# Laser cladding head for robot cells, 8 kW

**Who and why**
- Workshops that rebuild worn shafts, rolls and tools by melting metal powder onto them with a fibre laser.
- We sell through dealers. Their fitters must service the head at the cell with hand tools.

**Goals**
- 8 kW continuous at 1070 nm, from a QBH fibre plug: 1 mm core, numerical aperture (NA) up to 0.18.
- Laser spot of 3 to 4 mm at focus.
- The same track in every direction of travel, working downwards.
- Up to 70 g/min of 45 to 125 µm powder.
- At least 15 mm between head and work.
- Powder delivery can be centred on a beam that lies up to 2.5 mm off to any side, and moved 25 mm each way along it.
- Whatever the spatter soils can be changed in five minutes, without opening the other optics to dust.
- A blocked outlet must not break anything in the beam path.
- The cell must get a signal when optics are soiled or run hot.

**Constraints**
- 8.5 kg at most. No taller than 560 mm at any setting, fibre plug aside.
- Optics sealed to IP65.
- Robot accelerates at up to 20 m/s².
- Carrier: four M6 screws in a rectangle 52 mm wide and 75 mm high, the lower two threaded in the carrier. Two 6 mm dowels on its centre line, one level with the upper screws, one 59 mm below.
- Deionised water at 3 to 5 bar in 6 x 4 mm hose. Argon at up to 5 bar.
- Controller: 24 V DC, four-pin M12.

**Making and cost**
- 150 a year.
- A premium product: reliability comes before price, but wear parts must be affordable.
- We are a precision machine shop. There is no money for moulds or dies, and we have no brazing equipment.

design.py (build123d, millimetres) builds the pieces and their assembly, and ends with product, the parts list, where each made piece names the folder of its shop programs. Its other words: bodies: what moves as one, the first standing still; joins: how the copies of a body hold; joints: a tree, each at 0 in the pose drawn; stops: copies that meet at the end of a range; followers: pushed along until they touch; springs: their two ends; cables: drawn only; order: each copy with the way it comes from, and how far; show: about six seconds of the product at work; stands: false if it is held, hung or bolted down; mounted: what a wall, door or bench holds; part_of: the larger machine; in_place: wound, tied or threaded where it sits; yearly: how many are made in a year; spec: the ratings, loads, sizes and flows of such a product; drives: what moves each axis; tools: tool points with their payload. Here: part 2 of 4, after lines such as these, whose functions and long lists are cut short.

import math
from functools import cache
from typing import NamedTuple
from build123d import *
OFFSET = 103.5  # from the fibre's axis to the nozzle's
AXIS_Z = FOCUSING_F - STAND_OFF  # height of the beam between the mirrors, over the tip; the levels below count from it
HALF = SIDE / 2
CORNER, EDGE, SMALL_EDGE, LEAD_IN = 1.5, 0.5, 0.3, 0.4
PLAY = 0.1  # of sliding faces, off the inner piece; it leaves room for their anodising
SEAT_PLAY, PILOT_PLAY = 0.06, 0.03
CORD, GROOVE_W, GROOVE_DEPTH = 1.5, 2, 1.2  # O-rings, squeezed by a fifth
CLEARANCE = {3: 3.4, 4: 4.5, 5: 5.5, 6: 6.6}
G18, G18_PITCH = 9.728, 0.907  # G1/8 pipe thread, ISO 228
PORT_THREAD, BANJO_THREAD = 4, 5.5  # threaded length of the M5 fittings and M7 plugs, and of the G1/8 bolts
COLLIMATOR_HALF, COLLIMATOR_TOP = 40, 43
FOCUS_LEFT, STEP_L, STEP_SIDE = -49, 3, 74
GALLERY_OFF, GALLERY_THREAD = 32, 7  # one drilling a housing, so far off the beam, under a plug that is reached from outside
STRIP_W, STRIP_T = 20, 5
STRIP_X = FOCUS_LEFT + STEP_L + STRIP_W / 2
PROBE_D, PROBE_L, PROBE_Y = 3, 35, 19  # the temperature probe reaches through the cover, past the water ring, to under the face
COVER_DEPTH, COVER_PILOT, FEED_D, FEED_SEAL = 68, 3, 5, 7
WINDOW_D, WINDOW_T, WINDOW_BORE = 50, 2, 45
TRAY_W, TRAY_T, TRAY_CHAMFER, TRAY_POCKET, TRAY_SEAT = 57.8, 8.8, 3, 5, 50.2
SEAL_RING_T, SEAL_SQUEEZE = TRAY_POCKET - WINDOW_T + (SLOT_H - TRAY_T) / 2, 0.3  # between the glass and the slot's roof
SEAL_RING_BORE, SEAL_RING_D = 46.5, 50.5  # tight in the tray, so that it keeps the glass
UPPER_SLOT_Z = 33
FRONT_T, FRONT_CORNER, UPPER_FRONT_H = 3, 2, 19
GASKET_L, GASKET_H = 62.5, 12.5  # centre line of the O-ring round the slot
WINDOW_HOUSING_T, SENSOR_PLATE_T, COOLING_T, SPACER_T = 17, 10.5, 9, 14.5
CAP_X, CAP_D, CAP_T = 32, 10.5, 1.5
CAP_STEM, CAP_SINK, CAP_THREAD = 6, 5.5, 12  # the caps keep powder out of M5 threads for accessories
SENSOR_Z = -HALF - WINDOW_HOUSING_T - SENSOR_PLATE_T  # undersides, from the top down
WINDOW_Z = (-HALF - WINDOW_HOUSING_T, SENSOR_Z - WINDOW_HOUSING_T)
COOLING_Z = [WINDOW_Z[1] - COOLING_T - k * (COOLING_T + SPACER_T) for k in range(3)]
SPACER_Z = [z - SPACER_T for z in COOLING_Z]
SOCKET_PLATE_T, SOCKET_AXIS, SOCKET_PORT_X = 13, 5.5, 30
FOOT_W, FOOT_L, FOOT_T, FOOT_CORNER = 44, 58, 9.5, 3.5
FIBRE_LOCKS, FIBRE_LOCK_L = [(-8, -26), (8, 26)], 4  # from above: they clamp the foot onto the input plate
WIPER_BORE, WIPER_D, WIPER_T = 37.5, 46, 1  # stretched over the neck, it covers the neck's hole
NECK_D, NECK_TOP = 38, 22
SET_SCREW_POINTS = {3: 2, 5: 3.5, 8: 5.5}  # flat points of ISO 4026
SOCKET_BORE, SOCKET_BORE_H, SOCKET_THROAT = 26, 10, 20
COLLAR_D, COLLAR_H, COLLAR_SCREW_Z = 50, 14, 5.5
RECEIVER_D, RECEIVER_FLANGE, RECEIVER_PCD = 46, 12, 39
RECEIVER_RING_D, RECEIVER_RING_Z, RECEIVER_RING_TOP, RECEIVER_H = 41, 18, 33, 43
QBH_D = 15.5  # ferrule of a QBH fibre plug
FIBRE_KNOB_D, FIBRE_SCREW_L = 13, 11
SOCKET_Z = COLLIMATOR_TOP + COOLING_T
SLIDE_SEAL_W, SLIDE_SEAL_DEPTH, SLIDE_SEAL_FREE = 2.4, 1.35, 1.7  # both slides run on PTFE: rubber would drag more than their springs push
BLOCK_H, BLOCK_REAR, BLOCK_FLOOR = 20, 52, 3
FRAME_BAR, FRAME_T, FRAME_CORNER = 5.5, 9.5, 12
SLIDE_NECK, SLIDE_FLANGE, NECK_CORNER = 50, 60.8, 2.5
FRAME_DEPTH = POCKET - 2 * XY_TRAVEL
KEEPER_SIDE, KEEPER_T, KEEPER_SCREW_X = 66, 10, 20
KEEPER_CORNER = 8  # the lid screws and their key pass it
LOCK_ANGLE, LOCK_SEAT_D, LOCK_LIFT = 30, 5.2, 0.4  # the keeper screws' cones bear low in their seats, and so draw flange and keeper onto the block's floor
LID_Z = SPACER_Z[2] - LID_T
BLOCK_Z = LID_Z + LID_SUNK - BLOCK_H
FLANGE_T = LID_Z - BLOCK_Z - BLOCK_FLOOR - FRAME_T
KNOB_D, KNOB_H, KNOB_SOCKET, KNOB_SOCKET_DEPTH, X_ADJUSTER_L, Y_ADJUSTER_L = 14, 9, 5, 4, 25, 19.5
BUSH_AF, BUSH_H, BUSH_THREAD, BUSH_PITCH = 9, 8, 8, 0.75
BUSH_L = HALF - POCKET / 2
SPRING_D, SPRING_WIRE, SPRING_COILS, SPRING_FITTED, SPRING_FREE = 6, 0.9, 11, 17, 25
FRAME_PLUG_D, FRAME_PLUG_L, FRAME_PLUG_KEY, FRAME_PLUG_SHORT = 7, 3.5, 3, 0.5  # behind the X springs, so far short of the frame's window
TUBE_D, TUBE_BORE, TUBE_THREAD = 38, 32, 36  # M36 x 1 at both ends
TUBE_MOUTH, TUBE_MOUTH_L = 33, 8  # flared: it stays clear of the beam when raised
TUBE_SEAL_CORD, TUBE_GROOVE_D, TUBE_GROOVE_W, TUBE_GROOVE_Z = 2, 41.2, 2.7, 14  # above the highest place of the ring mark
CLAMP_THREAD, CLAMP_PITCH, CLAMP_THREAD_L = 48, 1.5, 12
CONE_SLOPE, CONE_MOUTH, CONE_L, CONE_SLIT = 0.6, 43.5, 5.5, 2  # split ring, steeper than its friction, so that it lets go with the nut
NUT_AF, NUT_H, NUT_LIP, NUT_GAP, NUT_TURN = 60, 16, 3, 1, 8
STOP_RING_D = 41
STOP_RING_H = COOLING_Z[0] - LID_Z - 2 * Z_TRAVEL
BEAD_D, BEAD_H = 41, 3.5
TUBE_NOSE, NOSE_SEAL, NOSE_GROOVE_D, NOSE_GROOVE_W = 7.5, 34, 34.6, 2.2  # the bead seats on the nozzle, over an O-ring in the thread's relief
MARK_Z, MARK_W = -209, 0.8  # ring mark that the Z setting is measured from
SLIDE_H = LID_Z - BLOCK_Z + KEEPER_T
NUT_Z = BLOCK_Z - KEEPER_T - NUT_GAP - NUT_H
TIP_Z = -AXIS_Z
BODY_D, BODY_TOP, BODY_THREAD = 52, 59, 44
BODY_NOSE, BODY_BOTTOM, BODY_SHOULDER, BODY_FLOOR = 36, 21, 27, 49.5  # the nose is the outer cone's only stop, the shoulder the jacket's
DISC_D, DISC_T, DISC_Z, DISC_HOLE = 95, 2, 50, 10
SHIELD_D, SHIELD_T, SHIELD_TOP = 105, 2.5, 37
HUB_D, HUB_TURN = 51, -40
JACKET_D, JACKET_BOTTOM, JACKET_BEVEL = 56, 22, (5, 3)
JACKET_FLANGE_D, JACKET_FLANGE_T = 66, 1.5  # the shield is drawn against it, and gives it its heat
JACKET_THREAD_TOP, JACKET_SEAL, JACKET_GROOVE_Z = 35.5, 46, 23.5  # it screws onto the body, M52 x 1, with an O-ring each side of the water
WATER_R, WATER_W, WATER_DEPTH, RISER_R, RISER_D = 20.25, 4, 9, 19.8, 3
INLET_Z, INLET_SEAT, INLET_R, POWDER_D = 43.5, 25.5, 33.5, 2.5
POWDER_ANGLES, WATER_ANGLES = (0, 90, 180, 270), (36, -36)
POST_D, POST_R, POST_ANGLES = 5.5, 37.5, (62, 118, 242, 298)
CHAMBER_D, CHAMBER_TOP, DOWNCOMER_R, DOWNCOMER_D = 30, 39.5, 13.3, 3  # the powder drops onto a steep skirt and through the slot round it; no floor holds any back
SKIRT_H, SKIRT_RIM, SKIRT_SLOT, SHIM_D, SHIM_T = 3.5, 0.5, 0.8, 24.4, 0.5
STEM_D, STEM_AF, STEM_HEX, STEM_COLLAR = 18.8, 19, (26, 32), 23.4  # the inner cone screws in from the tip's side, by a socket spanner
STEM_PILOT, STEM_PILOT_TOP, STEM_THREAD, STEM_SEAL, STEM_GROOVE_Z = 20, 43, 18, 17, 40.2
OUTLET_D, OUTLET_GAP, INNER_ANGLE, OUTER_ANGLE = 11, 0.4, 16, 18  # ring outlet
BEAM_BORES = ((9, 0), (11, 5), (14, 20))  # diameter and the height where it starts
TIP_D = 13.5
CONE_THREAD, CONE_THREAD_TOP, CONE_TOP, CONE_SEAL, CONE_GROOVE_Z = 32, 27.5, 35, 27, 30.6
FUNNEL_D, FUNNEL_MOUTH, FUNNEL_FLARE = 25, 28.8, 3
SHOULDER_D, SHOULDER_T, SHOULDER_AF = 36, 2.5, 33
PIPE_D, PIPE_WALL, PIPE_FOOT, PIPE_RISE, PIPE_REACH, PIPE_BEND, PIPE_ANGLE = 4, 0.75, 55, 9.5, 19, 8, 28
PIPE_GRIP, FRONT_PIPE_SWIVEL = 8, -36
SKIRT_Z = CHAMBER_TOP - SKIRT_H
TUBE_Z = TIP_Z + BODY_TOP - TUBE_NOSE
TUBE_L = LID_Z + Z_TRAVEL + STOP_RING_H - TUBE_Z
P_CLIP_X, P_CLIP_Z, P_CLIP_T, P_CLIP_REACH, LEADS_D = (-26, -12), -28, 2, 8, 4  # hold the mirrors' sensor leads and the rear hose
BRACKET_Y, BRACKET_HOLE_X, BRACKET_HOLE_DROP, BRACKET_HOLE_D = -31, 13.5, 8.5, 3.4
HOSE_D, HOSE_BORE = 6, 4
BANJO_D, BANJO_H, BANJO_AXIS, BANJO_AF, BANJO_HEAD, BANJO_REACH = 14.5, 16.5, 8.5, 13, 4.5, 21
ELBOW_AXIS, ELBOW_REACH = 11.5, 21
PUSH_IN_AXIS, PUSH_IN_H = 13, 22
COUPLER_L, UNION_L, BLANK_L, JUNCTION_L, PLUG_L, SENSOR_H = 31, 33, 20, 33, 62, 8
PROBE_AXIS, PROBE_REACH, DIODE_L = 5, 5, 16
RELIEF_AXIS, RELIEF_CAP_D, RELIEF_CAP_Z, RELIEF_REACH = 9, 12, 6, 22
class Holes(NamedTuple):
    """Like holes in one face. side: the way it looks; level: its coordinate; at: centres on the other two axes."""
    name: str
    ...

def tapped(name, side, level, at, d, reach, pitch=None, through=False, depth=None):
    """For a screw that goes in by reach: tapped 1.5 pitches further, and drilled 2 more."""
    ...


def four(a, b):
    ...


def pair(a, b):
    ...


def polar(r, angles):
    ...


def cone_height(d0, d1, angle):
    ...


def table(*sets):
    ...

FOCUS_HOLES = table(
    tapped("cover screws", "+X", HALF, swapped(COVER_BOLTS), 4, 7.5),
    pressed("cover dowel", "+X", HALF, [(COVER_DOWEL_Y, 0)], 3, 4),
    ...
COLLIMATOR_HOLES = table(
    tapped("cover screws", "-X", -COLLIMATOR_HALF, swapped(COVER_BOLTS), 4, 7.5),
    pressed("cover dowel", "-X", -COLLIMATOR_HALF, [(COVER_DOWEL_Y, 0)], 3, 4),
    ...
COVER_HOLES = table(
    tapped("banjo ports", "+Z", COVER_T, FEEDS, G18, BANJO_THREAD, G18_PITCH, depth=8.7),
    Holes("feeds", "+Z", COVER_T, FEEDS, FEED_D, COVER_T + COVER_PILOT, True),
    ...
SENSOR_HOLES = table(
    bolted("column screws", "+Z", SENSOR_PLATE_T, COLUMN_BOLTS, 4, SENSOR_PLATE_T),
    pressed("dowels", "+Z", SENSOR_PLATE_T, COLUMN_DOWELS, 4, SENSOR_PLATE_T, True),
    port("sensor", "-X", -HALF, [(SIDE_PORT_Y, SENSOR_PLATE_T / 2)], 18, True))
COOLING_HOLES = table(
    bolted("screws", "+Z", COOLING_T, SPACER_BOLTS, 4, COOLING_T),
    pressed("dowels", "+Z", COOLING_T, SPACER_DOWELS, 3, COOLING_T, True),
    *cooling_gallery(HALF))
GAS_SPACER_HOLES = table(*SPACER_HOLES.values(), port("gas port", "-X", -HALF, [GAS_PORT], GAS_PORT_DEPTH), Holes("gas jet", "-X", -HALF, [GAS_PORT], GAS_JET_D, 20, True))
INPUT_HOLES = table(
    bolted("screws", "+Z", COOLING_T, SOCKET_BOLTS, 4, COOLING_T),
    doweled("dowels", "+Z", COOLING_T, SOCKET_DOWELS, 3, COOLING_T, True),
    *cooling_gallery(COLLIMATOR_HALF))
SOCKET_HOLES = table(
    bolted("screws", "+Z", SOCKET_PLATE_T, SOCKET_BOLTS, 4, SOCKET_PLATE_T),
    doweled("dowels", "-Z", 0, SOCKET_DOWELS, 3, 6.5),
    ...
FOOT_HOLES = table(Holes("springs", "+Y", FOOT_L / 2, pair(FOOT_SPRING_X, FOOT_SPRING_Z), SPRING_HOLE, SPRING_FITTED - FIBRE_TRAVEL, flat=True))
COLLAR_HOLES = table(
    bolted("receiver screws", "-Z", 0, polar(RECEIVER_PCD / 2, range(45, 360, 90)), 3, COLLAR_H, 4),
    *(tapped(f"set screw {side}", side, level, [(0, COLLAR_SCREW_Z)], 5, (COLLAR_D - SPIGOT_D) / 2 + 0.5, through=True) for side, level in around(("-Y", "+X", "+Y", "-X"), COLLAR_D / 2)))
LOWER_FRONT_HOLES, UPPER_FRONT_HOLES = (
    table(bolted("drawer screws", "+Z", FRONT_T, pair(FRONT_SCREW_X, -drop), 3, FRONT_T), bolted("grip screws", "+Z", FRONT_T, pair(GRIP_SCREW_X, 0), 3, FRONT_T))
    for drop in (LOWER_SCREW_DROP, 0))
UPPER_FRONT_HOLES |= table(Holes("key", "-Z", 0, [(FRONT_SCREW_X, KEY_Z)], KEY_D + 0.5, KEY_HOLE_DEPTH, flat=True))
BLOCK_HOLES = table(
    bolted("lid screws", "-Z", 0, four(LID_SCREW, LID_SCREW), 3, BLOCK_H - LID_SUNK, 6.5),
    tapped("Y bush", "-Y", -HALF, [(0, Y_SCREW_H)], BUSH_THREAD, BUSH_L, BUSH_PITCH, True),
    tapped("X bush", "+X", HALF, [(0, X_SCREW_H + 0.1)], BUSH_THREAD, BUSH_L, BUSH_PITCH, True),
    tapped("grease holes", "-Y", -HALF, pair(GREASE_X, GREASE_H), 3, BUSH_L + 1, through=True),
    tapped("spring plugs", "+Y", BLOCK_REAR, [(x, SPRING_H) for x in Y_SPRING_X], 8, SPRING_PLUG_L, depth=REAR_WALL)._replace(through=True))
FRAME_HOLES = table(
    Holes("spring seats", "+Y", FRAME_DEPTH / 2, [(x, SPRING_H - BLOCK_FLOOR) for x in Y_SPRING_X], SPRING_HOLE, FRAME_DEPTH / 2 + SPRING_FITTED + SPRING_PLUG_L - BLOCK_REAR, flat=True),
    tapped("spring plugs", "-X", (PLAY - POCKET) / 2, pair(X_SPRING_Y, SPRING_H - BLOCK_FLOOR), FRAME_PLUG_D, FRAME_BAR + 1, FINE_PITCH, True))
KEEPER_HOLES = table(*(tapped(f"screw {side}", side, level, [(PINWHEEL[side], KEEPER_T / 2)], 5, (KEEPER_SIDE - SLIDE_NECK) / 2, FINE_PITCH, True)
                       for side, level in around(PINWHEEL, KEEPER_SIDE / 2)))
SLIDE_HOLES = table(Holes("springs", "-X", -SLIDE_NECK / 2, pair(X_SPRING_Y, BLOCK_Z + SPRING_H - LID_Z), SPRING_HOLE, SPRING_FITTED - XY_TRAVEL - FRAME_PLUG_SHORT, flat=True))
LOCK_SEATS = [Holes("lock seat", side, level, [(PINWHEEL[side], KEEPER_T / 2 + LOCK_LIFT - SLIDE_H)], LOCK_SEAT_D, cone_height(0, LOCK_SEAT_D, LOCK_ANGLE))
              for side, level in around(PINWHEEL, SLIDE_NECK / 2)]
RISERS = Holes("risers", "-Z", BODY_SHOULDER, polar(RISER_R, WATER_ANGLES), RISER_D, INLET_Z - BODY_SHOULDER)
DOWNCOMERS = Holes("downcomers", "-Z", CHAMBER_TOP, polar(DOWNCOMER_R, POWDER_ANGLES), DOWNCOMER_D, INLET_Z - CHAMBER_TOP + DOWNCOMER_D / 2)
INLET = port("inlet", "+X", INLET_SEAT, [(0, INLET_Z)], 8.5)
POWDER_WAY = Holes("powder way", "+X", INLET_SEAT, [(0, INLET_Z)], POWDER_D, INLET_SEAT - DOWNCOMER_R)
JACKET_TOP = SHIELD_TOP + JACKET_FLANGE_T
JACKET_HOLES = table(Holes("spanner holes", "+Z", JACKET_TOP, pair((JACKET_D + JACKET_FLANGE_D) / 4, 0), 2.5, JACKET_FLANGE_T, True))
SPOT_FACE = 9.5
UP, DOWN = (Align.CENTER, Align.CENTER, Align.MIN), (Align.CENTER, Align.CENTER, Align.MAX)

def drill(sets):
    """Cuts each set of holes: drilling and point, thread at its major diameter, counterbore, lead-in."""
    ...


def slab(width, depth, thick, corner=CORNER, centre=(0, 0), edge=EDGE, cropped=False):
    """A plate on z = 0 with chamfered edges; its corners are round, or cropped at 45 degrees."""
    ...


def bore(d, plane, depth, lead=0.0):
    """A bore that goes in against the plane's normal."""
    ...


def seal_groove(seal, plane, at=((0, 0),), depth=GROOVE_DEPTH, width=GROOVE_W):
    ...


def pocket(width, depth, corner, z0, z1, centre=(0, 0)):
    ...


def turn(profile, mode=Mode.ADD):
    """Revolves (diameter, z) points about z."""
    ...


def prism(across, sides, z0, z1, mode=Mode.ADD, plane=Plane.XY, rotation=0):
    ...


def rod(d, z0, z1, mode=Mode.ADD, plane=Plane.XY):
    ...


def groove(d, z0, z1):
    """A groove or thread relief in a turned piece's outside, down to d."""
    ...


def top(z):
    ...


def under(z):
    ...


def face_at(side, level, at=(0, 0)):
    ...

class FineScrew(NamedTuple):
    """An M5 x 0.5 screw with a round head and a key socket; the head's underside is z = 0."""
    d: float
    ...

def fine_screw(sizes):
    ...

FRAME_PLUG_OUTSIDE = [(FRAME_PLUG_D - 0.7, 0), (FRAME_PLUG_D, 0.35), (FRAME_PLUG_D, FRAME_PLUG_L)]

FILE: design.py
def make_frame_plug():
    """Its spring stands on z = 0."""
    with BuildPart() as plug:
        turn([(0, 0), *FRAME_PLUG_OUTSIDE, (0, FRAME_PLUG_L)])
        prism(FRAME_PLUG_KEY, 6, 0, FRAME_PLUG_L, Mode.SUBTRACT)
    return plug.part


SLIDE_END = -SLIDE_H - CLAMP_THREAD_L
CONE_THROAT = SLIDE_END + (CONE_MOUTH - TUBE_D) / 2 / CONE_SLOPE
SLIDE_INSIDE = [(CONE_MOUTH, SLIDE_END), (TUBE_D, CONE_THROAT), (TUBE_D, -PLAY - LEAD_IN), (TUBE_D + 2 * LEAD_IN, -PLAY)]
SLIDE_OUTSIDE = [(CLAMP_THREAD - 1.6, SLIDE_END), (CLAMP_THREAD, SLIDE_END + 0.8), (CLAMP_THREAD, -SLIDE_H)]
SLIDE_RELIEF = (CLAMP_THREAD - 2.2, -SLIDE_H - 2.5, -SLIDE_H)


def make_slide():
    """Carries the tube; z = 0 is the lid's underside."""
    with BuildPart() as slide:
        with BuildSketch(Plane.XY.offset(-FLANGE_T)):
            RectangleRounded(SLIDE_FLANGE, SLIDE_FLANGE, FRAME_CORNER)
        extrude(amount=FLANGE_T - PLAY)
        with BuildSketch(Plane.XY.offset(-SLIDE_H)):
            RectangleRounded(SLIDE_NECK, SLIDE_NECK, NECK_CORNER)
        extrude(amount=SLIDE_H - FLANGE_T)
        turn([(0, SLIDE_END), *SLIDE_OUTSIDE, (0, -SLIDE_H)])
        groove(*SLIDE_RELIEF)
        turn([(0, SLIDE_END), *SLIDE_INSIDE, (0, -PLAY)], Mode.SUBTRACT)
        rod(TUBE_GROOVE_D, -TUBE_GROOVE_Z - TUBE_GROOVE_W, -TUBE_GROOVE_Z, Mode.SUBTRACT)
        drill(SLIDE_HOLES)
        with Locations(*[seat.seats()[0] for seat in LOCK_SEATS]):
            Cone(0, LOCK_SEAT_D / 2, LOCK_SEATS[0].depth, align=DOWN, mode=Mode.SUBTRACT)
    return slide.part


def make_keeper_plate():
    """The brass plate under the block: it closes the floor's opening, and is the lower jaw of the stage's lock."""
    with BuildPart() as keeper:
        slab(KEEPER_SIDE, KEEPER_SIDE, KEEPER_T, KEEPER_CORNER)
        pocket(SLIDE_NECK + SEAT_PLAY, SLIDE_NECK + SEAT_PLAY, NECK_CORNER, 0, KEEPER_T)
        drill(KEEPER_HOLES)
    return keeper.part


KEEPER_SCREW = FineScrew(7.5, 12, head=4, key=3, socket=2.2, tip=1.2, tip_angle=LOCK_ANGLE, relief=(4.3, -1, 0))
X_ADJUSTER, Y_ADJUSTER = FineScrew(KNOB_D, X_ADJUSTER_L), FineScrew(KNOB_D, Y_ADJUSTER_L)


def make_keeper_screw():
    return fine_screw(KEEPER_SCREW)


def make_x_adjuster():
    return fine_screw(X_ADJUSTER)


def make_y_adjuster():
    return fine_screw(Y_ADJUSTER)


BUSH_CORNERS, BUSH_RELIEF = 10.4, (BUSH_THREAD - 1.1, -1.2, 0)
BUSH_MOUTH = (5.5, BUSH_H - 1.5, BUSH_H)  # takes the run-out of the screw's thread
BUSH_OUTSIDE = [(BUSH_THREAD - 1, -BUSH_L), (BUSH_THREAD, 0.5 - BUSH_L), (BUSH_THREAD, 0), (BUSH_CORNERS, 0), (BUSH_CORNERS, BUSH_H - 0.6), (BUSH_AF, BUSH_H)]


def make_adjuster_bush():
    with BuildPart() as bush:
        turn([(5, -BUSH_L), *BUSH_OUTSIDE, (5, BUSH_H)])
        groove(*BUSH_RELIEF)
        rod(*BUSH_MOUTH, Mode.SUBTRACT)
        with BuildSketch():
            Circle(BUSH_CORNERS)
            RegularPolygon(BUSH_AF / 2, 6, major_radius=False, mode=Mode.SUBTRACT)
        extrude(amount=BUSH_H, mode=Mode.SUBTRACT)
    return bush.part


def make_spring():
    with BuildPart() as spring:
        rod(SPRING_D, 0, SPRING_FITTED)
        rod(SPRING_D - 2 * SPRING_WIRE, 0, SPRING_FITTED, Mode.SUBTRACT)
    return spring.part


# ================================================================ Z clamp and tube
CONE_PROUD = LID_Z + SLIDE_END - NUT_Z - NUT_LIP  # the ring stands so far out of its seat
TUBE_OD = TUBE_D - 0.08
CONE_OUTSIDE = [(CONE_MOUTH, 0), (CONE_MOUTH, CONE_PROUD), (CONE_MOUTH - 2 * CONE_SLOPE * (CONE_L - CONE_PROUD), CONE_L)]


def make_clamp_ring():
    with BuildPart() as ring:
        turn([(TUBE_OD, 0), *CONE_OUTSIDE, (TUBE_OD, CONE_L)])
        with Locations((0, CONE_MOUTH / 2, 0)):
            Box(CONE_SLIT, CONE_MOUTH / 2, CONE_L, align=UP, mode=Mode.SUBTRACT)
    return ring.part


NUT_BLANK, NUT_BEVEL, NUT_BORE, NUT_MOUTH = 64.5, 1.4, TUBE_D + 0.6, CLAMP_THREAD + 2 * SMALL_EDGE
NUT_RELIEF = (CLAMP_THREAD + 0.4, NUT_LIP, NUT_LIP + 2.5)
NUT_OUTSIDE = [(NUT_AF - 0.4, 0), (NUT_BLANK, NUT_BEVEL), (NUT_BLANK, NUT_H - NUT_BEVEL), (NUT_AF - 0.4, NUT_H)]


def make_clamp_nut():
    with BuildPart() as nut:
        turn([*NUT_OUTSIDE, (NUT_MOUTH, NUT_H), (CLAMP_THREAD, NUT_H - SMALL_EDGE), (CLAMP_THREAD, NUT_LIP), (NUT_BORE, NUT_LIP), (NUT_BORE, 0)])
        rod(*NUT_RELIEF, Mode.SUBTRACT)
        prism(NUT_AF, 8, 0, NUT_H, Mode.INTERSECT, rotation=22.5)
    return nut.part


_bead = TUBE_NOSE + BEAD_H
TUBE_OUTSIDE = [(TUBE_THREAD - 1.2, 0), (TUBE_THREAD, 0.6), (TUBE_THREAD, TUBE_NOSE), (BEAD_D - 1, TUBE_NOSE), (BEAD_D, TUBE_NOSE + 0.5), (BEAD_D, _bead - 1.5), (TUBE_OD, _bead),
                (TUBE_OD, TUBE_L - STOP_RING_H - 1), (TUBE_OD - 0.6, TUBE_L - STOP_RING_H), (TUBE_THREAD, TUBE_L - STOP_RING_H), (TUBE_THREAD, TUBE_L - 2.1), (TUBE_THREAD - 1.2, TUBE_L - 1.5)]
TUBE_INSIDE = [(TUBE_MOUTH, TUBE_OUTSIDE[-1][1]), (TUBE_BORE, TUBE_OUTSIDE[-1][1] - TUBE_MOUTH_L), (TUBE_BORE, 0)]
TUBE_RELIEFS = [(NOSE_GROOVE_D, TUBE_NOSE - NOSE_GROOVE_W, TUBE_NOSE), (TUBE_THREAD - 1.4, TUBE_L - STOP_RING_H, TUBE_L - STOP_RING_H + 1.5)]
TUBE_MARK = (TUBE_OD - 0.6, MARK_Z - TUBE_Z, MARK_Z - TUBE_Z + MARK_W)


def make_tube():
    with BuildPart() as tube:
        turn(TUBE_OUTSIDE + TUBE_INSIDE)
        for sizes in (*TUBE_RELIEFS, TUBE_MARK):
            groove(*sizes)
    return tube.part


STOP_NOTCH_W, STOP_NOTCH_H = 5, 1.5  # for a spanner; they also let the gas by at the upper stop
STOP_RING_OUTSIDE = [(STOP_RING_D - 0.6, 0), (STOP_RING_D, 0.3), (STOP_RING_D, STOP_RING_H - 0.3), (STOP_RING_D - 0.6, STOP_RING_H)]


def make_stop_ring():
    with BuildPart() as ring:
        turn([(TUBE_THREAD, 0), *STOP_RING_OUTSIDE, (TUBE_THREAD, STOP_RING_H)])
        with Locations((0, 0, STOP_RING_H), Location((0, 0, STOP_RING_H), (0, 0, 90))):
            Box(2 * STOP_RING_D, STOP_NOTCH_W, STOP_NOTCH_H, align=DOWN, mode=Mode.SUBTRACT)
    return ring.part


# ================================================================ nozzle
RING_PITCH, THREAD_RUN_OUT = 1, 1.5  # of the threads on the tube and the nozzle
UPPER_THREAD_Z, LOWER_THREAD_Z, STEM_THREAD_Z = BODY_FLOOR + THREAD_RUN_OUT, CONE_THREAD_TOP + 0.5, STEM_PILOT_TOP + 2  # where the body's full threads end
BODY_MOUTH, BODY_MOUTH_Z = NOSE_GROOVE_D + 2 * GROOVE_DEPTH, BODY_TOP - NOSE_GROOVE_W
BODY_OUTSIDE = [(BODY_NOSE - 0.8, BODY_BOTTOM), (BODY_NOSE - PLAY, BODY_BOTTOM + 0.8), (BODY_NOSE - PLAY, BODY_SHOULDER), (BODY_D - 1.2, BODY_SHOULDER), (BODY_D, BODY_SHOULDER + 0.6),
                (BODY_D, DISC_Z), (BODY_THREAD, DISC_Z), (BODY_THREAD, BODY_TOP - 0.6), (BODY_THREAD - 1.2, BODY_TOP)]
BODY_UPPER_BORE = [(BODY_MOUTH + 0.6, BODY_TOP), (BODY_MOUTH, BODY_TOP - 0.5), (BODY_MOUTH, BODY_MOUTH_Z), (TUBE_THREAD - RING_PITCH, BODY_MOUTH_Z), (TUBE_THREAD - RING_PITCH, BODY_FLOOR),
                   (STEM_THREAD - RING_PITCH, BODY_FLOOR)]
BODY_LOWER_BORE = [(CONE_THREAD - RING_PITCH, BODY_BOTTOM), (CONE_THREAD - RING_PITCH, LOWER_THREAD_Z + THREAD_RUN_OUT), (CHAMBER_D, LOWER_THREAD_Z + THREAD_RUN_OUT + 1), (CHAMBER_D, CHAMBER_TOP),
                   (STEM_PILOT + 0.7, CHAMBER_TOP), (STEM_PILOT, CHAMBER_TOP + 0.6), (STEM_PILOT, STEM_THREAD_Z), (STEM_THREAD - RING_PITCH, STEM_THREAD_Z)]
BODY_THREADS = [(TUBE_THREAD, UPPER_THREAD_Z, BODY_MOUTH_Z), (STEM_THREAD, STEM_THREAD_Z, BODY_FLOOR), (CONE_THREAD, BODY_BOTTOM, LOWER_THREAD_Z)]


def make_nozzle_body():
    with BuildPart() as body:
        turn([*BODY_OUTSIDE, *BODY_UPPER_BORE, *BODY_LOWER_BORE[::-1]])
        for sizes in BODY_THREADS:
            rod(*sizes, Mode.SUBTRACT)
        with BuildSketch(Plane.XY.offset(BODY_SHOULDER)):
            SlotArc(CenterArc((0, 0), WATER_R, WATER_ANGLES[0], 360 - 2 * WATER_ANGLES[0], mode=Mode.PRIVATE), WATER_W)
        extrude(amount=WATER_DEPTH, mode=Mode.SUBTRACT)
        drill(table(RISERS, DOWNCOMERS))
        for angle in POWDER_ANGLES + WATER_ANGLES:
            with Locations(Rot(0, 0, angle)):
                rod(SPOT_FACE, 0, 2, Mode.SUBTRACT, face_at("+X", INLET_SEAT, (0, INLET_Z)))
                drill(table(INLET, POWDER_WAY) if angle in POWDER_ANGLES else table(INLET))
    return body.part


JACKET_OUTSIDE = [(JACKET_D - 2 * JACKET_BEVEL[0], JACKET_BOTTOM), (JACKET_D, JACKET_BOTTOM + JACKET_BEVEL[1]), (JACKET_D, SHIELD_TOP), (JACKET_FLANGE_D, SHIELD_TOP), (JACKET_FLANGE_D, JACKET_TOP)]
JACKET_RELIEF = (BODY_D + 0.4, BODY_SHOULDER, BODY_SHOULDER + 2)
JACKET_GROOVE = (BODY_NOSE - PLAY + 2 * GROOVE_DEPTH, JACKET_GROOVE_Z, JACKET_GROOVE_Z + GROOVE_W)
JACKET_INSIDE = [(JACKET_RELIEF[0], JACKET_TOP), (JACKET_RELIEF[0], JACKET_THREAD_TOP), (BODY_D - RING_PITCH, JACKET_THREAD_TOP), (BODY_D - RING_PITCH, BODY_SHOULDER),
                 (BODY_NOSE + 2 * SMALL_EDGE, BODY_SHOULDER), (BODY_NOSE, BODY_SHOULDER - SMALL_EDGE), (BODY_NOSE, JACKET_BOTTOM)]


def make_water_jacket():
    with BuildPart() as jacket:
        turn(JACKET_OUTSIDE + JACKET_INSIDE)
        for sizes in ((BODY_D, BODY_SHOULDER, JACKET_THREAD_TOP), JACKET_RELIEF, JACKET_GROOVE):
            rod(*sizes, Mode.SUBTRACT)
        seal_groove(JACKET_SEAL, top(BODY_SHOULDER))
        drill(JACKET_HOLES)
    return jacket.part


_stem_pilot, _stem_corners, STEM_SEAT = STEM_PILOT - PILOT_PLAY, STEM_AF + 2.5, SKIRT_Z - SHIM_T
INNER_CONE_TIP = [(OUTLET_D, 0), (STEM_D, cone_height(OUTLET_D, STEM_D, INNER_ANGLE)), (STEM_D, STEM_HEX[0]), (_stem_corners, STEM_HEX[0] + 1), (_stem_corners, STEM_HEX[1]),
                  (STEM_COLLAR, STEM_HEX[1] + 1.5)]
INNER_CONE_HEAD = [(STEM_COLLAR, STEM_SEAT), (_stem_pilot, STEM_SEAT), (_stem_pilot, STEM_PILOT_TOP - SMALL_EDGE), (_stem_pilot - 2 * SMALL_EDGE, STEM_PILOT_TOP), (STEM_THREAD, STEM_PILOT_TOP),
                   (STEM_THREAD, BODY_FLOOR - 0.6), (STEM_THREAD - 1.2, BODY_FLOOR)]
STEM_GROOVE = (STEM_PILOT - 2 * GROOVE_DEPTH, STEM_GROOVE_Z, STEM_GROOVE_Z + GROOVE_W)


def make_inner_cone():
    with BuildPart() as cone:
        turn([(0, 0), *INNER_CONE_TIP, *INNER_CONE_HEAD, (0, BODY_FLOOR)])
        groove(*STEM_GROOVE)
        with BuildSketch(Plane.XY.offset(STEM_HEX[0])):
            Circle(STEM_COLLAR)
            RegularPolygon(STEM_AF / 2, 6, major_radius=False, rotation=30, mode=Mode.SUBTRACT)
        extrude(amount=STEM_HEX[1] - STEM_HEX[0], mode=Mode.SUBTRACT)
        for d, z in BEAM_BORES:
            drill(table(Holes("beam bore", "+Z", BODY_FLOOR, [(0, 0)], d, BODY_FLOOR - z, through=z == 0)))
    return cone.part


_shoulder, _mouth, _cone_pilot = BODY_BOTTOM - SHOULDER_T, OUTLET_D + 2 * OUTLET_GAP, CHAMBER_D - PILOT_PLAY
OUTER_CONE_OUTSIDE = [(TIP_D, 0), (CONE_THREAD, _shoulder), (SHOULDER_D, _shoulder), (SHOULDER_D, BODY_BOTTOM), (CONE_THREAD, BODY_BOTTOM), (CONE_THREAD, CONE_THREAD_TOP),
                      (_cone_pilot, CONE_THREAD_TOP + 1), (_cone_pilot, CONE_TOP - LEAD_IN), (_cone_pilot - LEAD_IN, CONE_TOP)]
OUTER_CONE_INSIDE = [(FUNNEL_MOUTH, CONE_TOP), (FUNNEL_D, CONE_TOP - FUNNEL_FLARE), (FUNNEL_D, cone_height(_mouth, FUNNEL_D, OUTER_ANGLE)), (_mouth, 0)]
CONE_RELIEF = (CONE_THREAD - 1.4, BODY_BOTTOM, BODY_BOTTOM + THREAD_RUN_OUT)
CONE_GROOVE = (CHAMBER_D - 2 * GROOVE_DEPTH, CONE_GROOVE_Z, CONE_GROOVE_Z + GROOVE_W)


def make_outer_cone():
    with BuildPart() as cone:
        turn(OUTER_CONE_OUTSIDE + OUTER_CONE_INSIDE)
        for sizes in (CONE_RELIEF, CONE_GROOVE):
            groove(*sizes)
        with Locations(*[(0, y, _shoulder) for y, _ in pair((SHOULDER_AF + SHOULDER_T) / 2, 0)]):
            Box(SHOULDER_D, SHOULDER_T, SHOULDER_T, align=UP, mode=Mode.SUBTRACT)
    return cone.part


SKIRT_D = CHAMBER_D - 2 * SKIRT_SLOT
SKIRT_OUTSIDE = [(SKIRT_D, 0), (SKIRT_D, SKIRT_RIM), (STEM_COLLAR, SKIRT_H)]


def make_distribution_ring():
    """Takes the four jets and their wear, and spreads them round the slot."""
    with BuildPart() as ring:
        turn([(STEM_PILOT, 0), *SKIRT_OUTSIDE, (STEM_PILOT, SKIRT_H)])
    return ring.part


SHIM_BORE = STEM_PILOT + 0.3


def make_gap_shim():
    with BuildPart() as shim:
        rod(SHIM_D, 0, SHIM_T)
        bore(SHIM_BORE, top(SHIM_T), SHIM_T)
    return shim.part


HUB_H = BODY_TOP - DISC_Z - DISC_T
HUB_OUTSIDE = [(HUB_D - 0.6, 0), (HUB_D, 0.3), (HUB_D, HUB_H - 0.8), (HUB_D - 1.6, HUB_H)]
HUB_NOTCH_W, HUB_NOTCH_H = 5, 2  # for a socket spanner, which comes down inside the ring of elbows
HUB_HOLES = table(tapped("set screw", "-Y", -HUB_D / 2, [(0, HUB_H / 2)], 3, (HUB_D - BODY_THREAD) / 2 + 0.5, through=True))


def make_disc_nut():
    with BuildPart() as nut:
        turn([(BODY_THREAD, 0), *HUB_OUTSIDE, (BODY_THREAD, HUB_H)])
        with Locations((0, 0, HUB_H)):
            Box(2 * HUB_D, HUB_NOTCH_W, HUB_NOTCH_H, align=DOWN, mode=Mode.SUBTRACT)
        drill(HUB_HOLES)
    return nut.part


DISC_HOLES = [(BODY_THREAD + 0.3, [(0, 0)]), (DISC_HOLE, polar(INLET_R, POWDER_ANGLES + WATER_ANGLES)), (CLEARANCE[3], polar(POST_R, POST_ANGLES))]
SHIELD_HOLES = [(JACKET_D + 0.8, [(0, 0)]), (CLEARANCE[3], polar(POST_R, POST_ANGLES))]


def cut_disc(d, thick, holes):
    with BuildPart() as disc:
        with BuildSketch():
            Circle(d / 2)
            for hole, at in holes:
                with Locations(*at):
                    Circle(hole / 2, mode=Mode.SUBTRACT)
        extrude(amount=thick)
    return disc.part


def make_upper_disc():
    return cut_disc(DISC_D, DISC_T, DISC_HOLES)


def make_shield_disc():
    return cut_disc(SHIELD_D, SHIELD_T, SHIELD_HOLES)


POST_SHORT = 0.04  # so that the screws spring the steel disc and keep the shield on the flange
POST_H = DISC_Z - SHIELD_TOP - POST_SHORT


def make_shield_post():
    with BuildPart() as post:
        rod(POST_D, 0, POST_H)
        bore(3, top(POST_H), POST_H)
    return post.part


_bend = math.radians(PIPE_ANGLE)
PIPE_WAY = Vector(math.sin(_bend), 0, math.cos(_bend))
PIPE_KNEE = Vector(PIPE_BEND * (1 - math.cos(_bend)), 0, PIPE_RISE + PIPE_BEND * math.sin(_bend))


def make_inlet_stem():
    with BuildPart() as stem:
        with BuildLine(Plane.XZ):
            rise = Line((0, 0), (0, PIPE_RISE))
            knee = JernArc(rise @ 1, rise % 1, PIPE_BEND, -PIPE_ANGLE)
            PolarLine(knee @ 1, PIPE_REACH, direction=knee % 1)
        with BuildSketch():
            Circle(PIPE_D / 2)
            Circle(PIPE_D / 2 - PIPE_WALL, mode=Mode.SUBTRACT)
        sweep()
    return stem.part


# ================================================================ bought pieces
HEADS = {3: (5.5, 2.5), 4: (7, 3), 5: (8.5, 4)}  # ISO 4762: head, key
SET_SCREW_KEYS = {3: 1.5, 5: 2.5, 8: 4}


def shank(d, length):
    tip = min(0.12 * d, 0.6)
    return [(0, -length), (d - 2 * tip, -length), (d, tip - length), (d, 0)]


@cache
def make_cap_screw(d, length):
    head, key = HEADS[d]
    with BuildPart() as screw:
        turn([*shank(d, length), (head, 0), (head, 0.9 * d), (0.9 * head, d), (0, d)])
        prism(key, 6, 0.45 * d, d, Mode.SUBTRACT)
    return screw.part


@cache
def make_set_screw(d, length):
    with BuildPart() as screw:
        point = SET_SCREW_POINTS[d]
        turn([(0, -length), (point, -length), (d, (d - point) / 2 - length), (d, 0), (0, 0)])
        prism(SET_SCREW_KEYS[d], 6, -0.39 * length, 0, Mode.SUBTRACT)
    return screw.part


@cache
def make_button_screw(length):
    with BuildPart() as screw:
        turn([*shank(3, length), (5.7, 0), (5.7, 0.25), (5.2, 0.66), (4, 1.25), (2.5, 1.65), (0, 1.65)])
        prism(2, 6, 0.6, 1.65, Mode.SUBTRACT)
    return screw.part


@cache
def make_dowel(d, length):
    with BuildPart() as pin:
        Cylinder(d / 2, length, align=UP)
        chamfer(pin.edges().filter_by(GeomType.CIRCLE), d / 10)
    return pin.part


def make_gallery_plug():
    with BuildPart() as plug:
        turn([*shank(GALLERY_THREAD, PORT_THREAD), (9, 0), (9, 2), (8, 2.5), (0, 2.5)])
        prism(3, 6, -1, 2.5, Mode.SUBTRACT)
    return plug.part


def make_neck_wiper():
    with BuildPart() as wiper:
        rod(WIPER_D, 0, WIPER_T)
        bore(WIPER_BORE, top(WIPER_T), WIPER_T)
    return wiper.part


@cache
def make_o_ring(bore_d, cord=CORD):
    with BuildPart() as ring:
        Torus((bore_d + cord) / 2, cord / 2)
    return ring.part


def make_drawer_gasket():
    with BuildPart() as gasket:
        with BuildSketch() as loop:
            SlotOverall(GASKET_L, GASKET_H)
        path = loop.wire()
        with BuildSketch(Plane(path @ 0, z_dir=path % 0)) as cord:
            Circle(CORD / 2)
        sweep(cord.sketch, path)
    return gasket.part


def make_window():
    with BuildPart() as glass:
        Cylinder(WINDOW_D / 2, WINDOW_T, align=UP)
    return glass.part


def sprung_seal(inner, outer, height, squeeze):
    """A U of PTFE round a spring; its lower lip is drawn free, into the face that it presses."""
    lip, heel = height / 5, outer - 2
    with BuildPart() as seal:
        turn([(inner, -squeeze), (heel, 0), (outer, 0), (outer, height - lip), (outer - 2 * lip, height), (inner + lip, height),
              (inner, height - lip), (heel, height - lip), (heel, lip), (inner, lip - squeeze)])
    return seal.part

def make_window_seal():
    return sprung_seal(SEAL_RING_BORE, SEAL_RING_D, SEAL_RING_T, SEAL_SQUEEZE)


def make_slide_seal(groove_bore, gap):
    """Its groove's face stands so far off the slide."""
    height = SLIDE_SEAL_DEPTH + gap
    return sprung_seal(groove_bore + 0.2, groove_bore + 2 * SLIDE_SEAL_W, height, SLIDE_SEAL_FREE - height)


def make_blue_cap():
    with BuildPart() as cap:
        stem, rib = CAP_STEM - 0.3, CAP_STEM + 0.3  # the ribs are drawn free
        ribs = [point for z in (-1.5, -3.3) for point in ((stem, z), (rib, z), (rib, z - 0.3), (stem, z - 1))]
        turn([(0, CAP_T), (CAP_D - 1, CAP_T), (CAP_D, CAP_T - 0.5), (CAP_D, 0), (stem, 0), *ribs, (CAP_STEM - 0.8, -5), (CAP_STEM - 2, -5), (CAP_STEM - 2, 0), (0, 0)])
    return cap.part


RECEIVER_HOLES = table(tapped("screws", "-Z", 0, COLLAR_HOLES["receiver screws"].at, 3, 6))


def make_fibre_receiver():
    """QBH bayonet receiver; it holds the fibre's end one collimating length above the mirror."""
    with BuildPart() as receiver:
        pilot = SOCKET_THROAT - PILOT_PLAY
        turn([(QBH_D, -3), (pilot, -3), (pilot, 0), (RECEIVER_D, 0), (RECEIVER_D, RECEIVER_FLANGE - 1), (RECEIVER_D - 2, RECEIVER_FLANGE), (30, RECEIVER_FLANGE),
              (30, RECEIVER_RING_Z), (QBH_D + 6, RECEIVER_RING_Z), (QBH_D + 6, RECEIVER_H), (QBH_D, RECEIVER_H)])
        drill(RECEIVER_HOLES)
        front = face_at("-Y", -RECEIVER_D / 2, (0, RECEIVER_FLANGE / 2))
        rod(6, -1, 0.8, plane=front)  # the head of its contact screw
        prism(2.5, 6, -0.8, 0.8, Mode.SUBTRACT, front)
    return receiver.part


def make_receiver_ring():
    with BuildPart() as ring:
        rod(RECEIVER_RING_D, RECEIVER_RING_Z, RECEIVER_RING_TOP)
        chamfer(ring.edges().filter_by(GeomType.CIRCLE), 0.8)
        rod(QBH_D + 6.1, RECEIVER_RING_Z, RECEIVER_RING_TOP, Mode.SUBTRACT)
    return ring.part


def make_dust_cap():
    z, skirt = RECEIVER_RING_TOP, RECEIVER_RING_D
    with BuildPart() as cap:
        turn([(skirt, z - 12), (skirt + 3, z - 12), (skirt + 3, z), (skirt - 1, z + 2.5), (30, z + 6), (27, z + 12.5), (23, z + 14.5), (0, z + 14.5),
              (0, z + 13), (22, z + 13), (24.5, z + 11.5), (27.5, z + 5), (skirt - 3, z + 1.3), (skirt - 3, z), (skirt, z)])
    return cap.part


def sideways(z):
    """The plane across a fitting's side outlet, which points along +x."""
    return Plane((0, 0, z), x_dir=(0, 1, 0), z_dir=(1, 0, 0))


def make_banjo_body():
    with BuildPart() as body:
        rod(BANJO_D, 0, BANJO_H)
        chamfer(body.edges().filter_by(GeomType.CIRCLE), 0.6)
        rod(9, 0, BANJO_REACH - 7, plane=sideways(BANJO_AXIS))
        rod(G18 + 0.07, 0, BANJO_H, Mode.SUBTRACT)
        rod(12, BANJO_AXIS - 3, BANJO_AXIS + 3, Mode.SUBTRACT)
        rod(HOSE_BORE, 0, BANJO_REACH, Mode.SUBTRACT, sideways(BANJO_AXIS))
    return body.part


def make_banjo_bolt():
    with BuildPart() as bolt:
        prism(BANJO_AF, 6, BANJO_H, BANJO_H + BANJO_HEAD, rotation=30)
        turn([(0, BANJO_H), (16, BANJO_H), (16, BANJO_H + BANJO_HEAD - 1), (BANJO_AF - 0.4, BANJO_H + BANJO_HEAD), (0, BANJO_H + BANJO_HEAD)], Mode.INTERSECT)
        turn([*shank(G18, BANJO_THREAD)[:-1], (G18, BANJO_H), (0, BANJO_H)])
        rod(6, -BANJO_THREAD, BANJO_AXIS + 3, Mode.SUBTRACT)
        rod(HOSE_BORE, -G18, G18, Mode.SUBTRACT, sideways(BANJO_AXIS))
    return bolt.part


def make_banjo_nut():
    with BuildPart() as nut:
        prism(11, 6, BANJO_REACH - 11.5, BANJO_REACH - 5, plane=sideways(BANJO_AXIS))
        with BuildSketch(sideways(BANJO_AXIS).offset(BANJO_REACH - 5)):
            Circle(6.5)
            with PolarLocations(6.7, 12):
                Circle(0.7, mode=Mode.SUBTRACT)
        extrude(amount=5)
        rod(9, 0, BANJO_REACH - 7, Mode.SUBTRACT, sideways(BANJO_AXIS))
        rod(HOSE_D, 0, BANJO_REACH, Mode.SUBTRACT, sideways(BANJO_AXIS))
    return nut.part


def elbow_body(d, axis, reach, socket, socket_depth):
    """What the M5 elbows share: thread, bend and passage. Call it after the nut is drawn."""
    turn([*shank(5, PORT_THREAD), (d, 0), (d, axis), (0, axis)])
    with Locations((0, 0, axis)):
        Sphere(d / 2 + 0.2, rotation=(0, 90, 45))
    rod(d - 0.2, 0, reach - 1, plane=sideways(axis))
    rod(2.8, -PORT_THREAD, axis + 1, Mode.SUBTRACT)
    rod(2.5, 0, reach, Mode.SUBTRACT, sideways(axis))
    rod(socket, reach - socket_depth, reach, Mode.SUBTRACT, sideways(axis))


def make_hose_elbow():
    with BuildPart() as elbow:
        prism(8, 6, 0, 3)
        prism(10, 6, 9.5, ELBOW_REACH - 1.5, plane=sideways(ELBOW_AXIS))
        rod(9.5, 9, ELBOW_REACH, plane=sideways(ELBOW_AXIS))
        elbow_body(7, ELBOW_AXIS, ELBOW_REACH, HOSE_D, 8)
    return elbow.part


INLET_AXIS, INLET_REACH = INLET_R - INLET_SEAT, 20.5


def make_inlet_elbow():
    with BuildPart() as elbow:
        prism(8, 6, 0, 3)
        prism(8, 6, DISC_Z + DISC_T + 1 - INLET_Z, INLET_REACH - 1, plane=sideways(INLET_AXIS))
        rod(7.5, INLET_REACH - 2, INLET_REACH, plane=sideways(INLET_AXIS))
        elbow_body(7, INLET_AXIS, INLET_REACH, PIPE_D, INLET_Z + INLET_REACH - PIPE_FOOT)
    return elbow.part


def make_push_in_elbow():
    with BuildPart() as elbow:
        prism(8, 6, 0, 4)
        rod(12, 6, PUSH_IN_H + 2, plane=sideways(PUSH_IN_AXIS))
        rod(10, PUSH_IN_H + 2, PUSH_IN_H + 5, plane=sideways(PUSH_IN_AXIS))
        elbow_body(7.5, PUSH_IN_AXIS, PUSH_IN_H + 5, HOSE_D, 15)
    return elbow.part


def make_push_in_fitting():
    with BuildPart() as fitting:
        turn([*shank(5, PORT_THREAD), (8, 0), (8, 4), (10, 6), (10, PUSH_IN_H - 3), (8, PUSH_IN_H - 3), (8, PUSH_IN_H - 1.5), (10, PUSH_IN_H - 1.5), (10, PUSH_IN_H), (0, PUSH_IN_H)])
        rod(2.8, -PORT_THREAD, PUSH_IN_H, Mode.SUBTRACT)
        rod(HOSE_D, PUSH_IN_H - 14, PUSH_IN_H, Mode.SUBTRACT)
    return fitting.part


def make_coupler():
    half = [(HOSE_D, 0), (10.5, 0), (10.5, 1.5), (8.5, 1.5), (8.5, 2.5), (11.5, 2.5), (12.5, 3.5), (12.5, 11), (10.5, 13.5)]
    with BuildPart() as coupler:
        turn([(HOSE_BORE, 14), (HOSE_D, 14), *half, *[(d, COUPLER_L - z) for d, z in half[::-1]], (HOSE_D, COUPLER_L - 14), (HOSE_BORE, COUPLER_L - 14)])
    return coupler.part


def make_blanking_plug():
    with BuildPart() as plug:
        turn([(0, -14), (HOSE_D, -14), (HOSE_D, 2), (7.5, 2), (7.5, 4), (4, 4), (4, 16), (7.5, 16), (7.5, 19), (0, 19)])
    return plug.part


def make_inlet_union():
    with BuildPart() as union:
        prism(10, 6, 0, 10)
        rod(8, 10, 24)
        prism(12, 6, 12, 21)
        prism(11, 6, 23, 28, rotation=30)
        rod(11.5, 28, UNION_L)
        rod(PIPE_D - 2 * PIPE_WALL, 0, UNION_L, Mode.SUBTRACT)
        rod(PIPE_D, 0, PIPE_GRIP, Mode.SUBTRACT)
        rod(HOSE_D, UNION_L - 8, UNION_L, Mode.SUBTRACT)
    return union.part


def make_outlet_union():
    with BuildPart() as union:
        prism(10, 6, 0, 9.5)
        rod(8, 0, BLANK_L)
        prism(10, 6, BLANK_L - 9.5, BLANK_L)
        rod(HOSE_BORE, 0, BLANK_L, Mode.SUBTRACT)
        rod(HOSE_D, 0, 7, Mode.SUBTRACT)
        rod(HOSE_D, BLANK_L - 7, BLANK_L, Mode.SUBTRACT)
    return union.part


def make_temperature_sensor():
    """The probe lies in the mirror's copper, in heat paste; the lead leaves sideways."""
    with BuildPart() as sensor:
        probe = PROBE_D - PLAY
        turn([(0, -PROBE_L), (probe, -PROBE_L), (probe, -6), (4, -5.5), (4, 0), (5, 0), (5, PROBE_AXIS + 2), (0, PROBE_AXIS + 2)])
        prism(7, 6, 0, 3)
        rod(3, 0, PROBE_REACH, plane=sideways(PROBE_AXIS))
    return sensor.part


def make_light_sensor():
    """Its diffuser lies by the wall of the bore: one sees both lower windows, the other sees the upper one from below."""
    with BuildPart() as sensor:
        turn([(0, -DIODE_L), (3, -DIODE_L), (4, 0.5 - DIODE_L), (4, -PORT_THREAD), (5, 0.5 - PORT_THREAD), (5, 0), (6, 0), (6, SENSOR_H), (0, SENSOR_H)])
        prism(8, 6, 0, 4)
    return sensor.part


def make_relief_valve():
    """Angle valve, shut; its poppet and spring lie under the cap."""
    with BuildPart() as valve:
        prism(8, 6, 0, 3)
        rod(RELIEF_CAP_D - 3, RELIEF_CAP_Z - 2, RELIEF_REACH - 2, plane=sideways(RELIEF_AXIS))
        elbow_body(7, RELIEF_AXIS, RELIEF_CAP_Z, 4, 1)
    return valve.part


def make_relief_cap():
    with BuildPart() as cap:
        rod(RELIEF_CAP_D, RELIEF_CAP_Z, RELIEF_REACH, plane=sideways(RELIEF_AXIS))
        chamfer(cap.edges().filter_by(GeomType.CIRCLE), 0.6)
        rod(RELIEF_CAP_D - 3, RELIEF_CAP_Z, RELIEF_REACH - 2, Mode.SUBTRACT, sideways(RELIEF_AXIS))
        rod(3, RELIEF_CAP_Z, RELIEF_REACH, Mode.SUBTRACT, sideways(RELIEF_AXIS))
    return cap.part


def make_cable_junction():
    with BuildPart() as junction:
        turn([(0, 0), (8, 0), (10.5, 2), (10.5, 14), (9.5, 16), (12.5, 19), (12.5, JUNCTION_L - 3), (10, JUNCTION_L), (0, JUNCTION_L)])
    return junction.part


def make_sensor_plug():
    """M12 A-coded, IEC 61076-2-101; the cable enters at z = 0."""
    with BuildPart() as plug:
        turn([(0, 10), (5, 10), (5, 0), (10, 0), (12.5, 3), (13, 18), (15, 22), (15, 33), (13, 35), (13, 38), (16, 39), (16, 42), (15, 43), (16, 44), (16, PLUG_L - 8),
              (12, PLUG_L - 7), (12, PLUG_L), (8.7, PLUG_L), (8.7, PLUG_L - 9), (0, PLUG_L - 9)])
        with Locations(*[(x, y, PLUG_L - 9) for x, y in four(1.95, 1.95)]):
            Cylinder(0.5, 7.5, align=UP)
    return plug.part


def make_p_clip(d):
    with BuildPart() as clip:
        with BuildSketch(Plane.XZ):
            with Locations((P_CLIP_REACH, d / 2 + 1)):
                Circle(d / 2 + 1)
            with Locations((-4, 0)):
                Rectangle(P_CLIP_REACH + 4, P_CLIP_T, align=(Align.MIN, Align.MIN))
            with Locations((P_CLIP_REACH, d / 2 + 1)):
                Circle(d / 2, mode=Mode.SUBTRACT)
        extrude(amount=4, both=True)
        bore(CLEARANCE[3], top(P_CLIP_T), P_CLIP_T)
    return clip.part


def make_tag(d, width, length):
    """A blank flag label, stuck to itself round a hose or cable."""
    with BuildPart() as tag:
        with BuildSketch():
            Circle(d / 2 + 0.4)
            Rectangle(length, 0.4, align=(Align.MIN, Align.CENTER))
            Circle(d / 2 + 0.1, mode=Mode.SUBTRACT)
        extrude(amount=width / 2, both=True)
    return tag.part


# ================================================================ places
def spot(x, y, z):
    """A point whose height counts from the mirrors' axis."""
    return Vector(x, y, AXIS_Z + z)


def level(z, x=0):
    return Pos(spot(x, 0, z))


def aimed(origin, z_dir, x_dir=None):
    return Plane(origin, x_dir=x_dir, z_dir=z_dir).location


def between(a, b):
    return aimed(spot(*a), spot(*b) - spot(*a))


def seats(place, holes, lift=0.0):
    return [place * seat for seat in holes.seats(lift)]


def pins(place, holes):
    """Dowels that stand on the floor of their holes."""
    return seats(place, holes, -holes.depth)


def through_pins(place, holes, length):
    """Dowels that stand out of both faces alike."""
    return seats(place, holes, -(holes.depth + length) / 2)


def in_round_groove(z, sizes):
    return level(z + sum(sizes[1:]) / 2)


def fitted(place, holes, outlet, k=0):
    """A fitting in a port, its side outlet pointing the given way."""
    seat = Plane(seats(place, holes)[k])
    return aimed(seat.origin, seat.z_dir, outlet)


def in_groove(place, plane):
    return place * plane.location * Pos(0, 0, CORD / 2 - GROOVE_DEPTH)


def across_front(angle):
    return (math.cos(math.radians(angle)), 0, math.sin(math.radians(angle)))


def across_side(angle):
    """From straight down, turned toward the back."""
    return (0, math.sin(math.radians(angle)), -math.cos(math.radians(angle)))


FOCUS_AT, COLLIMATOR_AT = level(0), level(0, -OFFSET)
COVERS_AT = [aimed(spot(-OFFSET - COLLIMATOR_HALF, 0, 0), (-1, 0, 0), (0, 0, -1)), aimed(spot(HALF, 0, 0), (1, 0, 0), (0, 0, 1))]
MIRRORS_AT = [cover * Pos(0, 0, -COVER_PILOT) * Rot(180, 0, 0) for cover in COVERS_AT]
STRIP_AT = aimed(spot(STRIP_X, STRIP_T - HALF, 0), (0, -1, 0), (1, 0, 0))
MOUNT_AT, BRACKET_AT = Pos(spot(-OFFSET, HALF, 0)), Pos(spot(0, BRACKET_Y, HALF))
INPUT_AT, SOCKET_AT = level(COLLIMATOR_TOP, -OFFSET), level(SOCKET_Z, -OFFSET)
COLLAR_AT = SOCKET_AT * Pos(0, 0, NECK_TOP)
RECEIVER_AT = COLLAR_AT * Pos(0, 0, COLLAR_H)
WINDOWS_AT, SENSOR_AT, COOLING_AT = [level(z) for z in WINDOW_Z], level(SENSOR_Z), [level(z) for z in COOLING_Z]
SPACERS_AT = [aimed(spot(FOCUS_LEFT, 0, 0), (-1, 0, 0), (0, 0, 1)), *[level(z) for z in SPACER_Z]]
TRAYS_AT = [level(UPPER_SLOT_Z, -OFFSET), *[level(z + WINDOW_HOUSING_T / 2) for z in WINDOW_Z]]
FRONTS_AT = [tray * aimed((0, -HALF, 0), (0, -1, 0), (1, 0, 0)) for tray in TRAYS_AT]
GRIPS_AT = [front * Pos(0, 0, FRONT_T) for front in FRONTS_AT]
GLASSES_AT = [tray * Pos(0, 0, TRAY_T / 2 - TRAY_POCKET) for tray in TRAYS_AT]
DRAWER_SCREWS_AT = [s for front, holes in zip(FRONTS_AT, (UPPER_FRONT_HOLES, LOWER_FRONT_HOLES, LOWER_FRONT_HOLES)) for s in seats(front, holes["drawer screws"])]
LID_AT, BLOCK_AT, FRAME_AT, KEEPER_AT = level(LID_Z), level(BLOCK_Z), level(BLOCK_Z + BLOCK_FLOOR), level(BLOCK_Z - KEEPER_T)
NUT_AT, TUBE_AT, NOZZLE_AT = level(NUT_Z) * Rot(0, 0, NUT_TURN + 22.5), level(TUBE_Z), level(TIP_Z)
BUSHES_AT = seats(BLOCK_AT, BLOCK_HOLES["Y bush"]) + seats(BLOCK_AT, BLOCK_HOLES["X bush"])
ADJUSTERS_AT = [bush * Pos(0, 0, length + face - HALF) for bush, length, face in zip(BUSHES_AT, (Y_ADJUSTER_L, X_ADJUSTER_L), (FRAME_DEPTH / 2, SLIDE_NECK / 2))]
KEEPER_SCREW_OUT = KEEPER_SCREW.length - (KEEPER_SIDE - SLIDE_NECK) / 2 - cone_height(KEEPER_SCREW.tip, LOCK_SEAT_D - 2 * LOCK_LIFT, LOCK_ANGLE)  # tight, its head still stands so far off the plate
LOCKS_AT = [seats(KEEPER_AT, holes, KEEPER_SCREW_OUT)[0] for holes in KEEPER_HOLES.values()]
FRAME_PLUGS_AT = seats(FRAME_AT, FRAME_HOLES["spring plugs"], FRAME_PLUG_SHORT + PLAY / 2 - FRAME_BAR)
FIBRE_SCREW_AT = seats(SOCKET_AT, SOCKET_HOLES["fibre screw"], FIBRE_SCREW_L + FOOT_L / 2 - HALF)[0]
FIBRE_LOCKS_AT = seats(SOCKET_AT, SOCKET_HOLES["locks"], FOOT_T - PLAY + FIBRE_LOCK_L - SOCKET_PLATE_T)
SPRINGS_AT = [s for place, holes in ((SOCKET_AT, FOOT_HOLES["springs"]), (FRAME_AT, FRAME_HOLES["spring seats"]), (LID_AT, SLIDE_HOLES["springs"])) for s in seats(place, holes, -holes.depth)]
SPRING_PLUGS_AT, GREASE_SCREWS_AT = (seats(BLOCK_AT, BLOCK_HOLES[name]) + seats(SOCKET_AT, SOCKET_HOLES[name]) for name in ("spring plugs", "grease holes"))
HUB_AT = level(TIP_Z + DISC_Z + DISC_T) * Rot(0, 0, HUB_TURN)
HUB_SCREW_AT = seats(HUB_AT, HUB_HOLES["set screw"], 3 - (HUB_D - BODY_THREAD) / 2)[0]
MODULE_SEALS_AT = [*[in_groove(spacer, face) for spacer in SPACERS_AT for face in (top(SPACER_T), under(0))], in_groove(INPUT_AT, under(0)), in_groove(WINDOWS_AT[0], top(WINDOW_HOUSING_T)),
                   in_groove(SENSOR_AT, top(SENSOR_PLATE_T)), in_groove(WINDOWS_AT[1], top(WINDOW_HOUSING_T)), in_groove(COOLING_AT[0], top(COOLING_T))]
GALLERY_PLUGS_AT = seats(COLLIMATOR_AT, COLLIMATOR_HOLES["gallery"]) + seats(FOCUS_AT, FOCUS_HOLES["gallery"])
LIGHT_SENSORS_AT = seats(SENSOR_AT, SENSOR_HOLES["sensor"]) + seats(COLLIMATOR_AT, COLLIMATOR_HOLES["sensor"])

UPWARD, DOWNWARD, BACKWARD = (0, 0, 1), (0, 0, -1), (0, 1, 0)
# banjos and elbows swivel in their ports, and point the way of their hoses
BANJOS_AT = [fitted(COVERS_AT[0], COVER_HOLES["banjo ports"], UPWARD, 0), fitted(COVERS_AT[0], COVER_HOLES["banjo ports"], across_side(-15), 1),
             fitted(COLLIMATOR_AT, COLLIMATOR_HOLES["banjo ports"], DOWNWARD, 0), fitted(COLLIMATOR_AT, COLLIMATOR_HOLES["banjo ports"], across_front(27), 1),
             fitted(FOCUS_AT, FOCUS_HOLES["banjo ports"], across_front(160), 0), fitted(FOCUS_AT, FOCUS_HOLES["banjo ports"], UPWARD, 1),
             fitted(COVERS_AT[1], COVER_HOLES["banjo ports"], UPWARD, 1), fitted(COVERS_AT[1], COVER_HOLES["banjo ports"], across_side(-55), 0)]
ELBOWS_AT = [fitted(SOCKET_AT, SOCKET_HOLES["left gallery"], across_front(42)), fitted(SOCKET_AT, SOCKET_HOLES["right gallery"], across_front(114)),
             fitted(INPUT_AT, INPUT_HOLES["left port"], UPWARD), fitted(INPUT_AT, INPUT_HOLES["right port"], BACKWARD),
             *[fitted(plate, COOLING_HOLES["left port"], BACKWARD) for plate in COOLING_AT],
             *[fitted(plate, COOLING_HOLES["right port"], way) for plate, way in zip(COOLING_AT, (UPWARD, across_side(50), across_side(-25)))],
             fitted(SPACERS_AT[3], GAS_SPACER_HOLES["gas port"], DOWNWARD)]
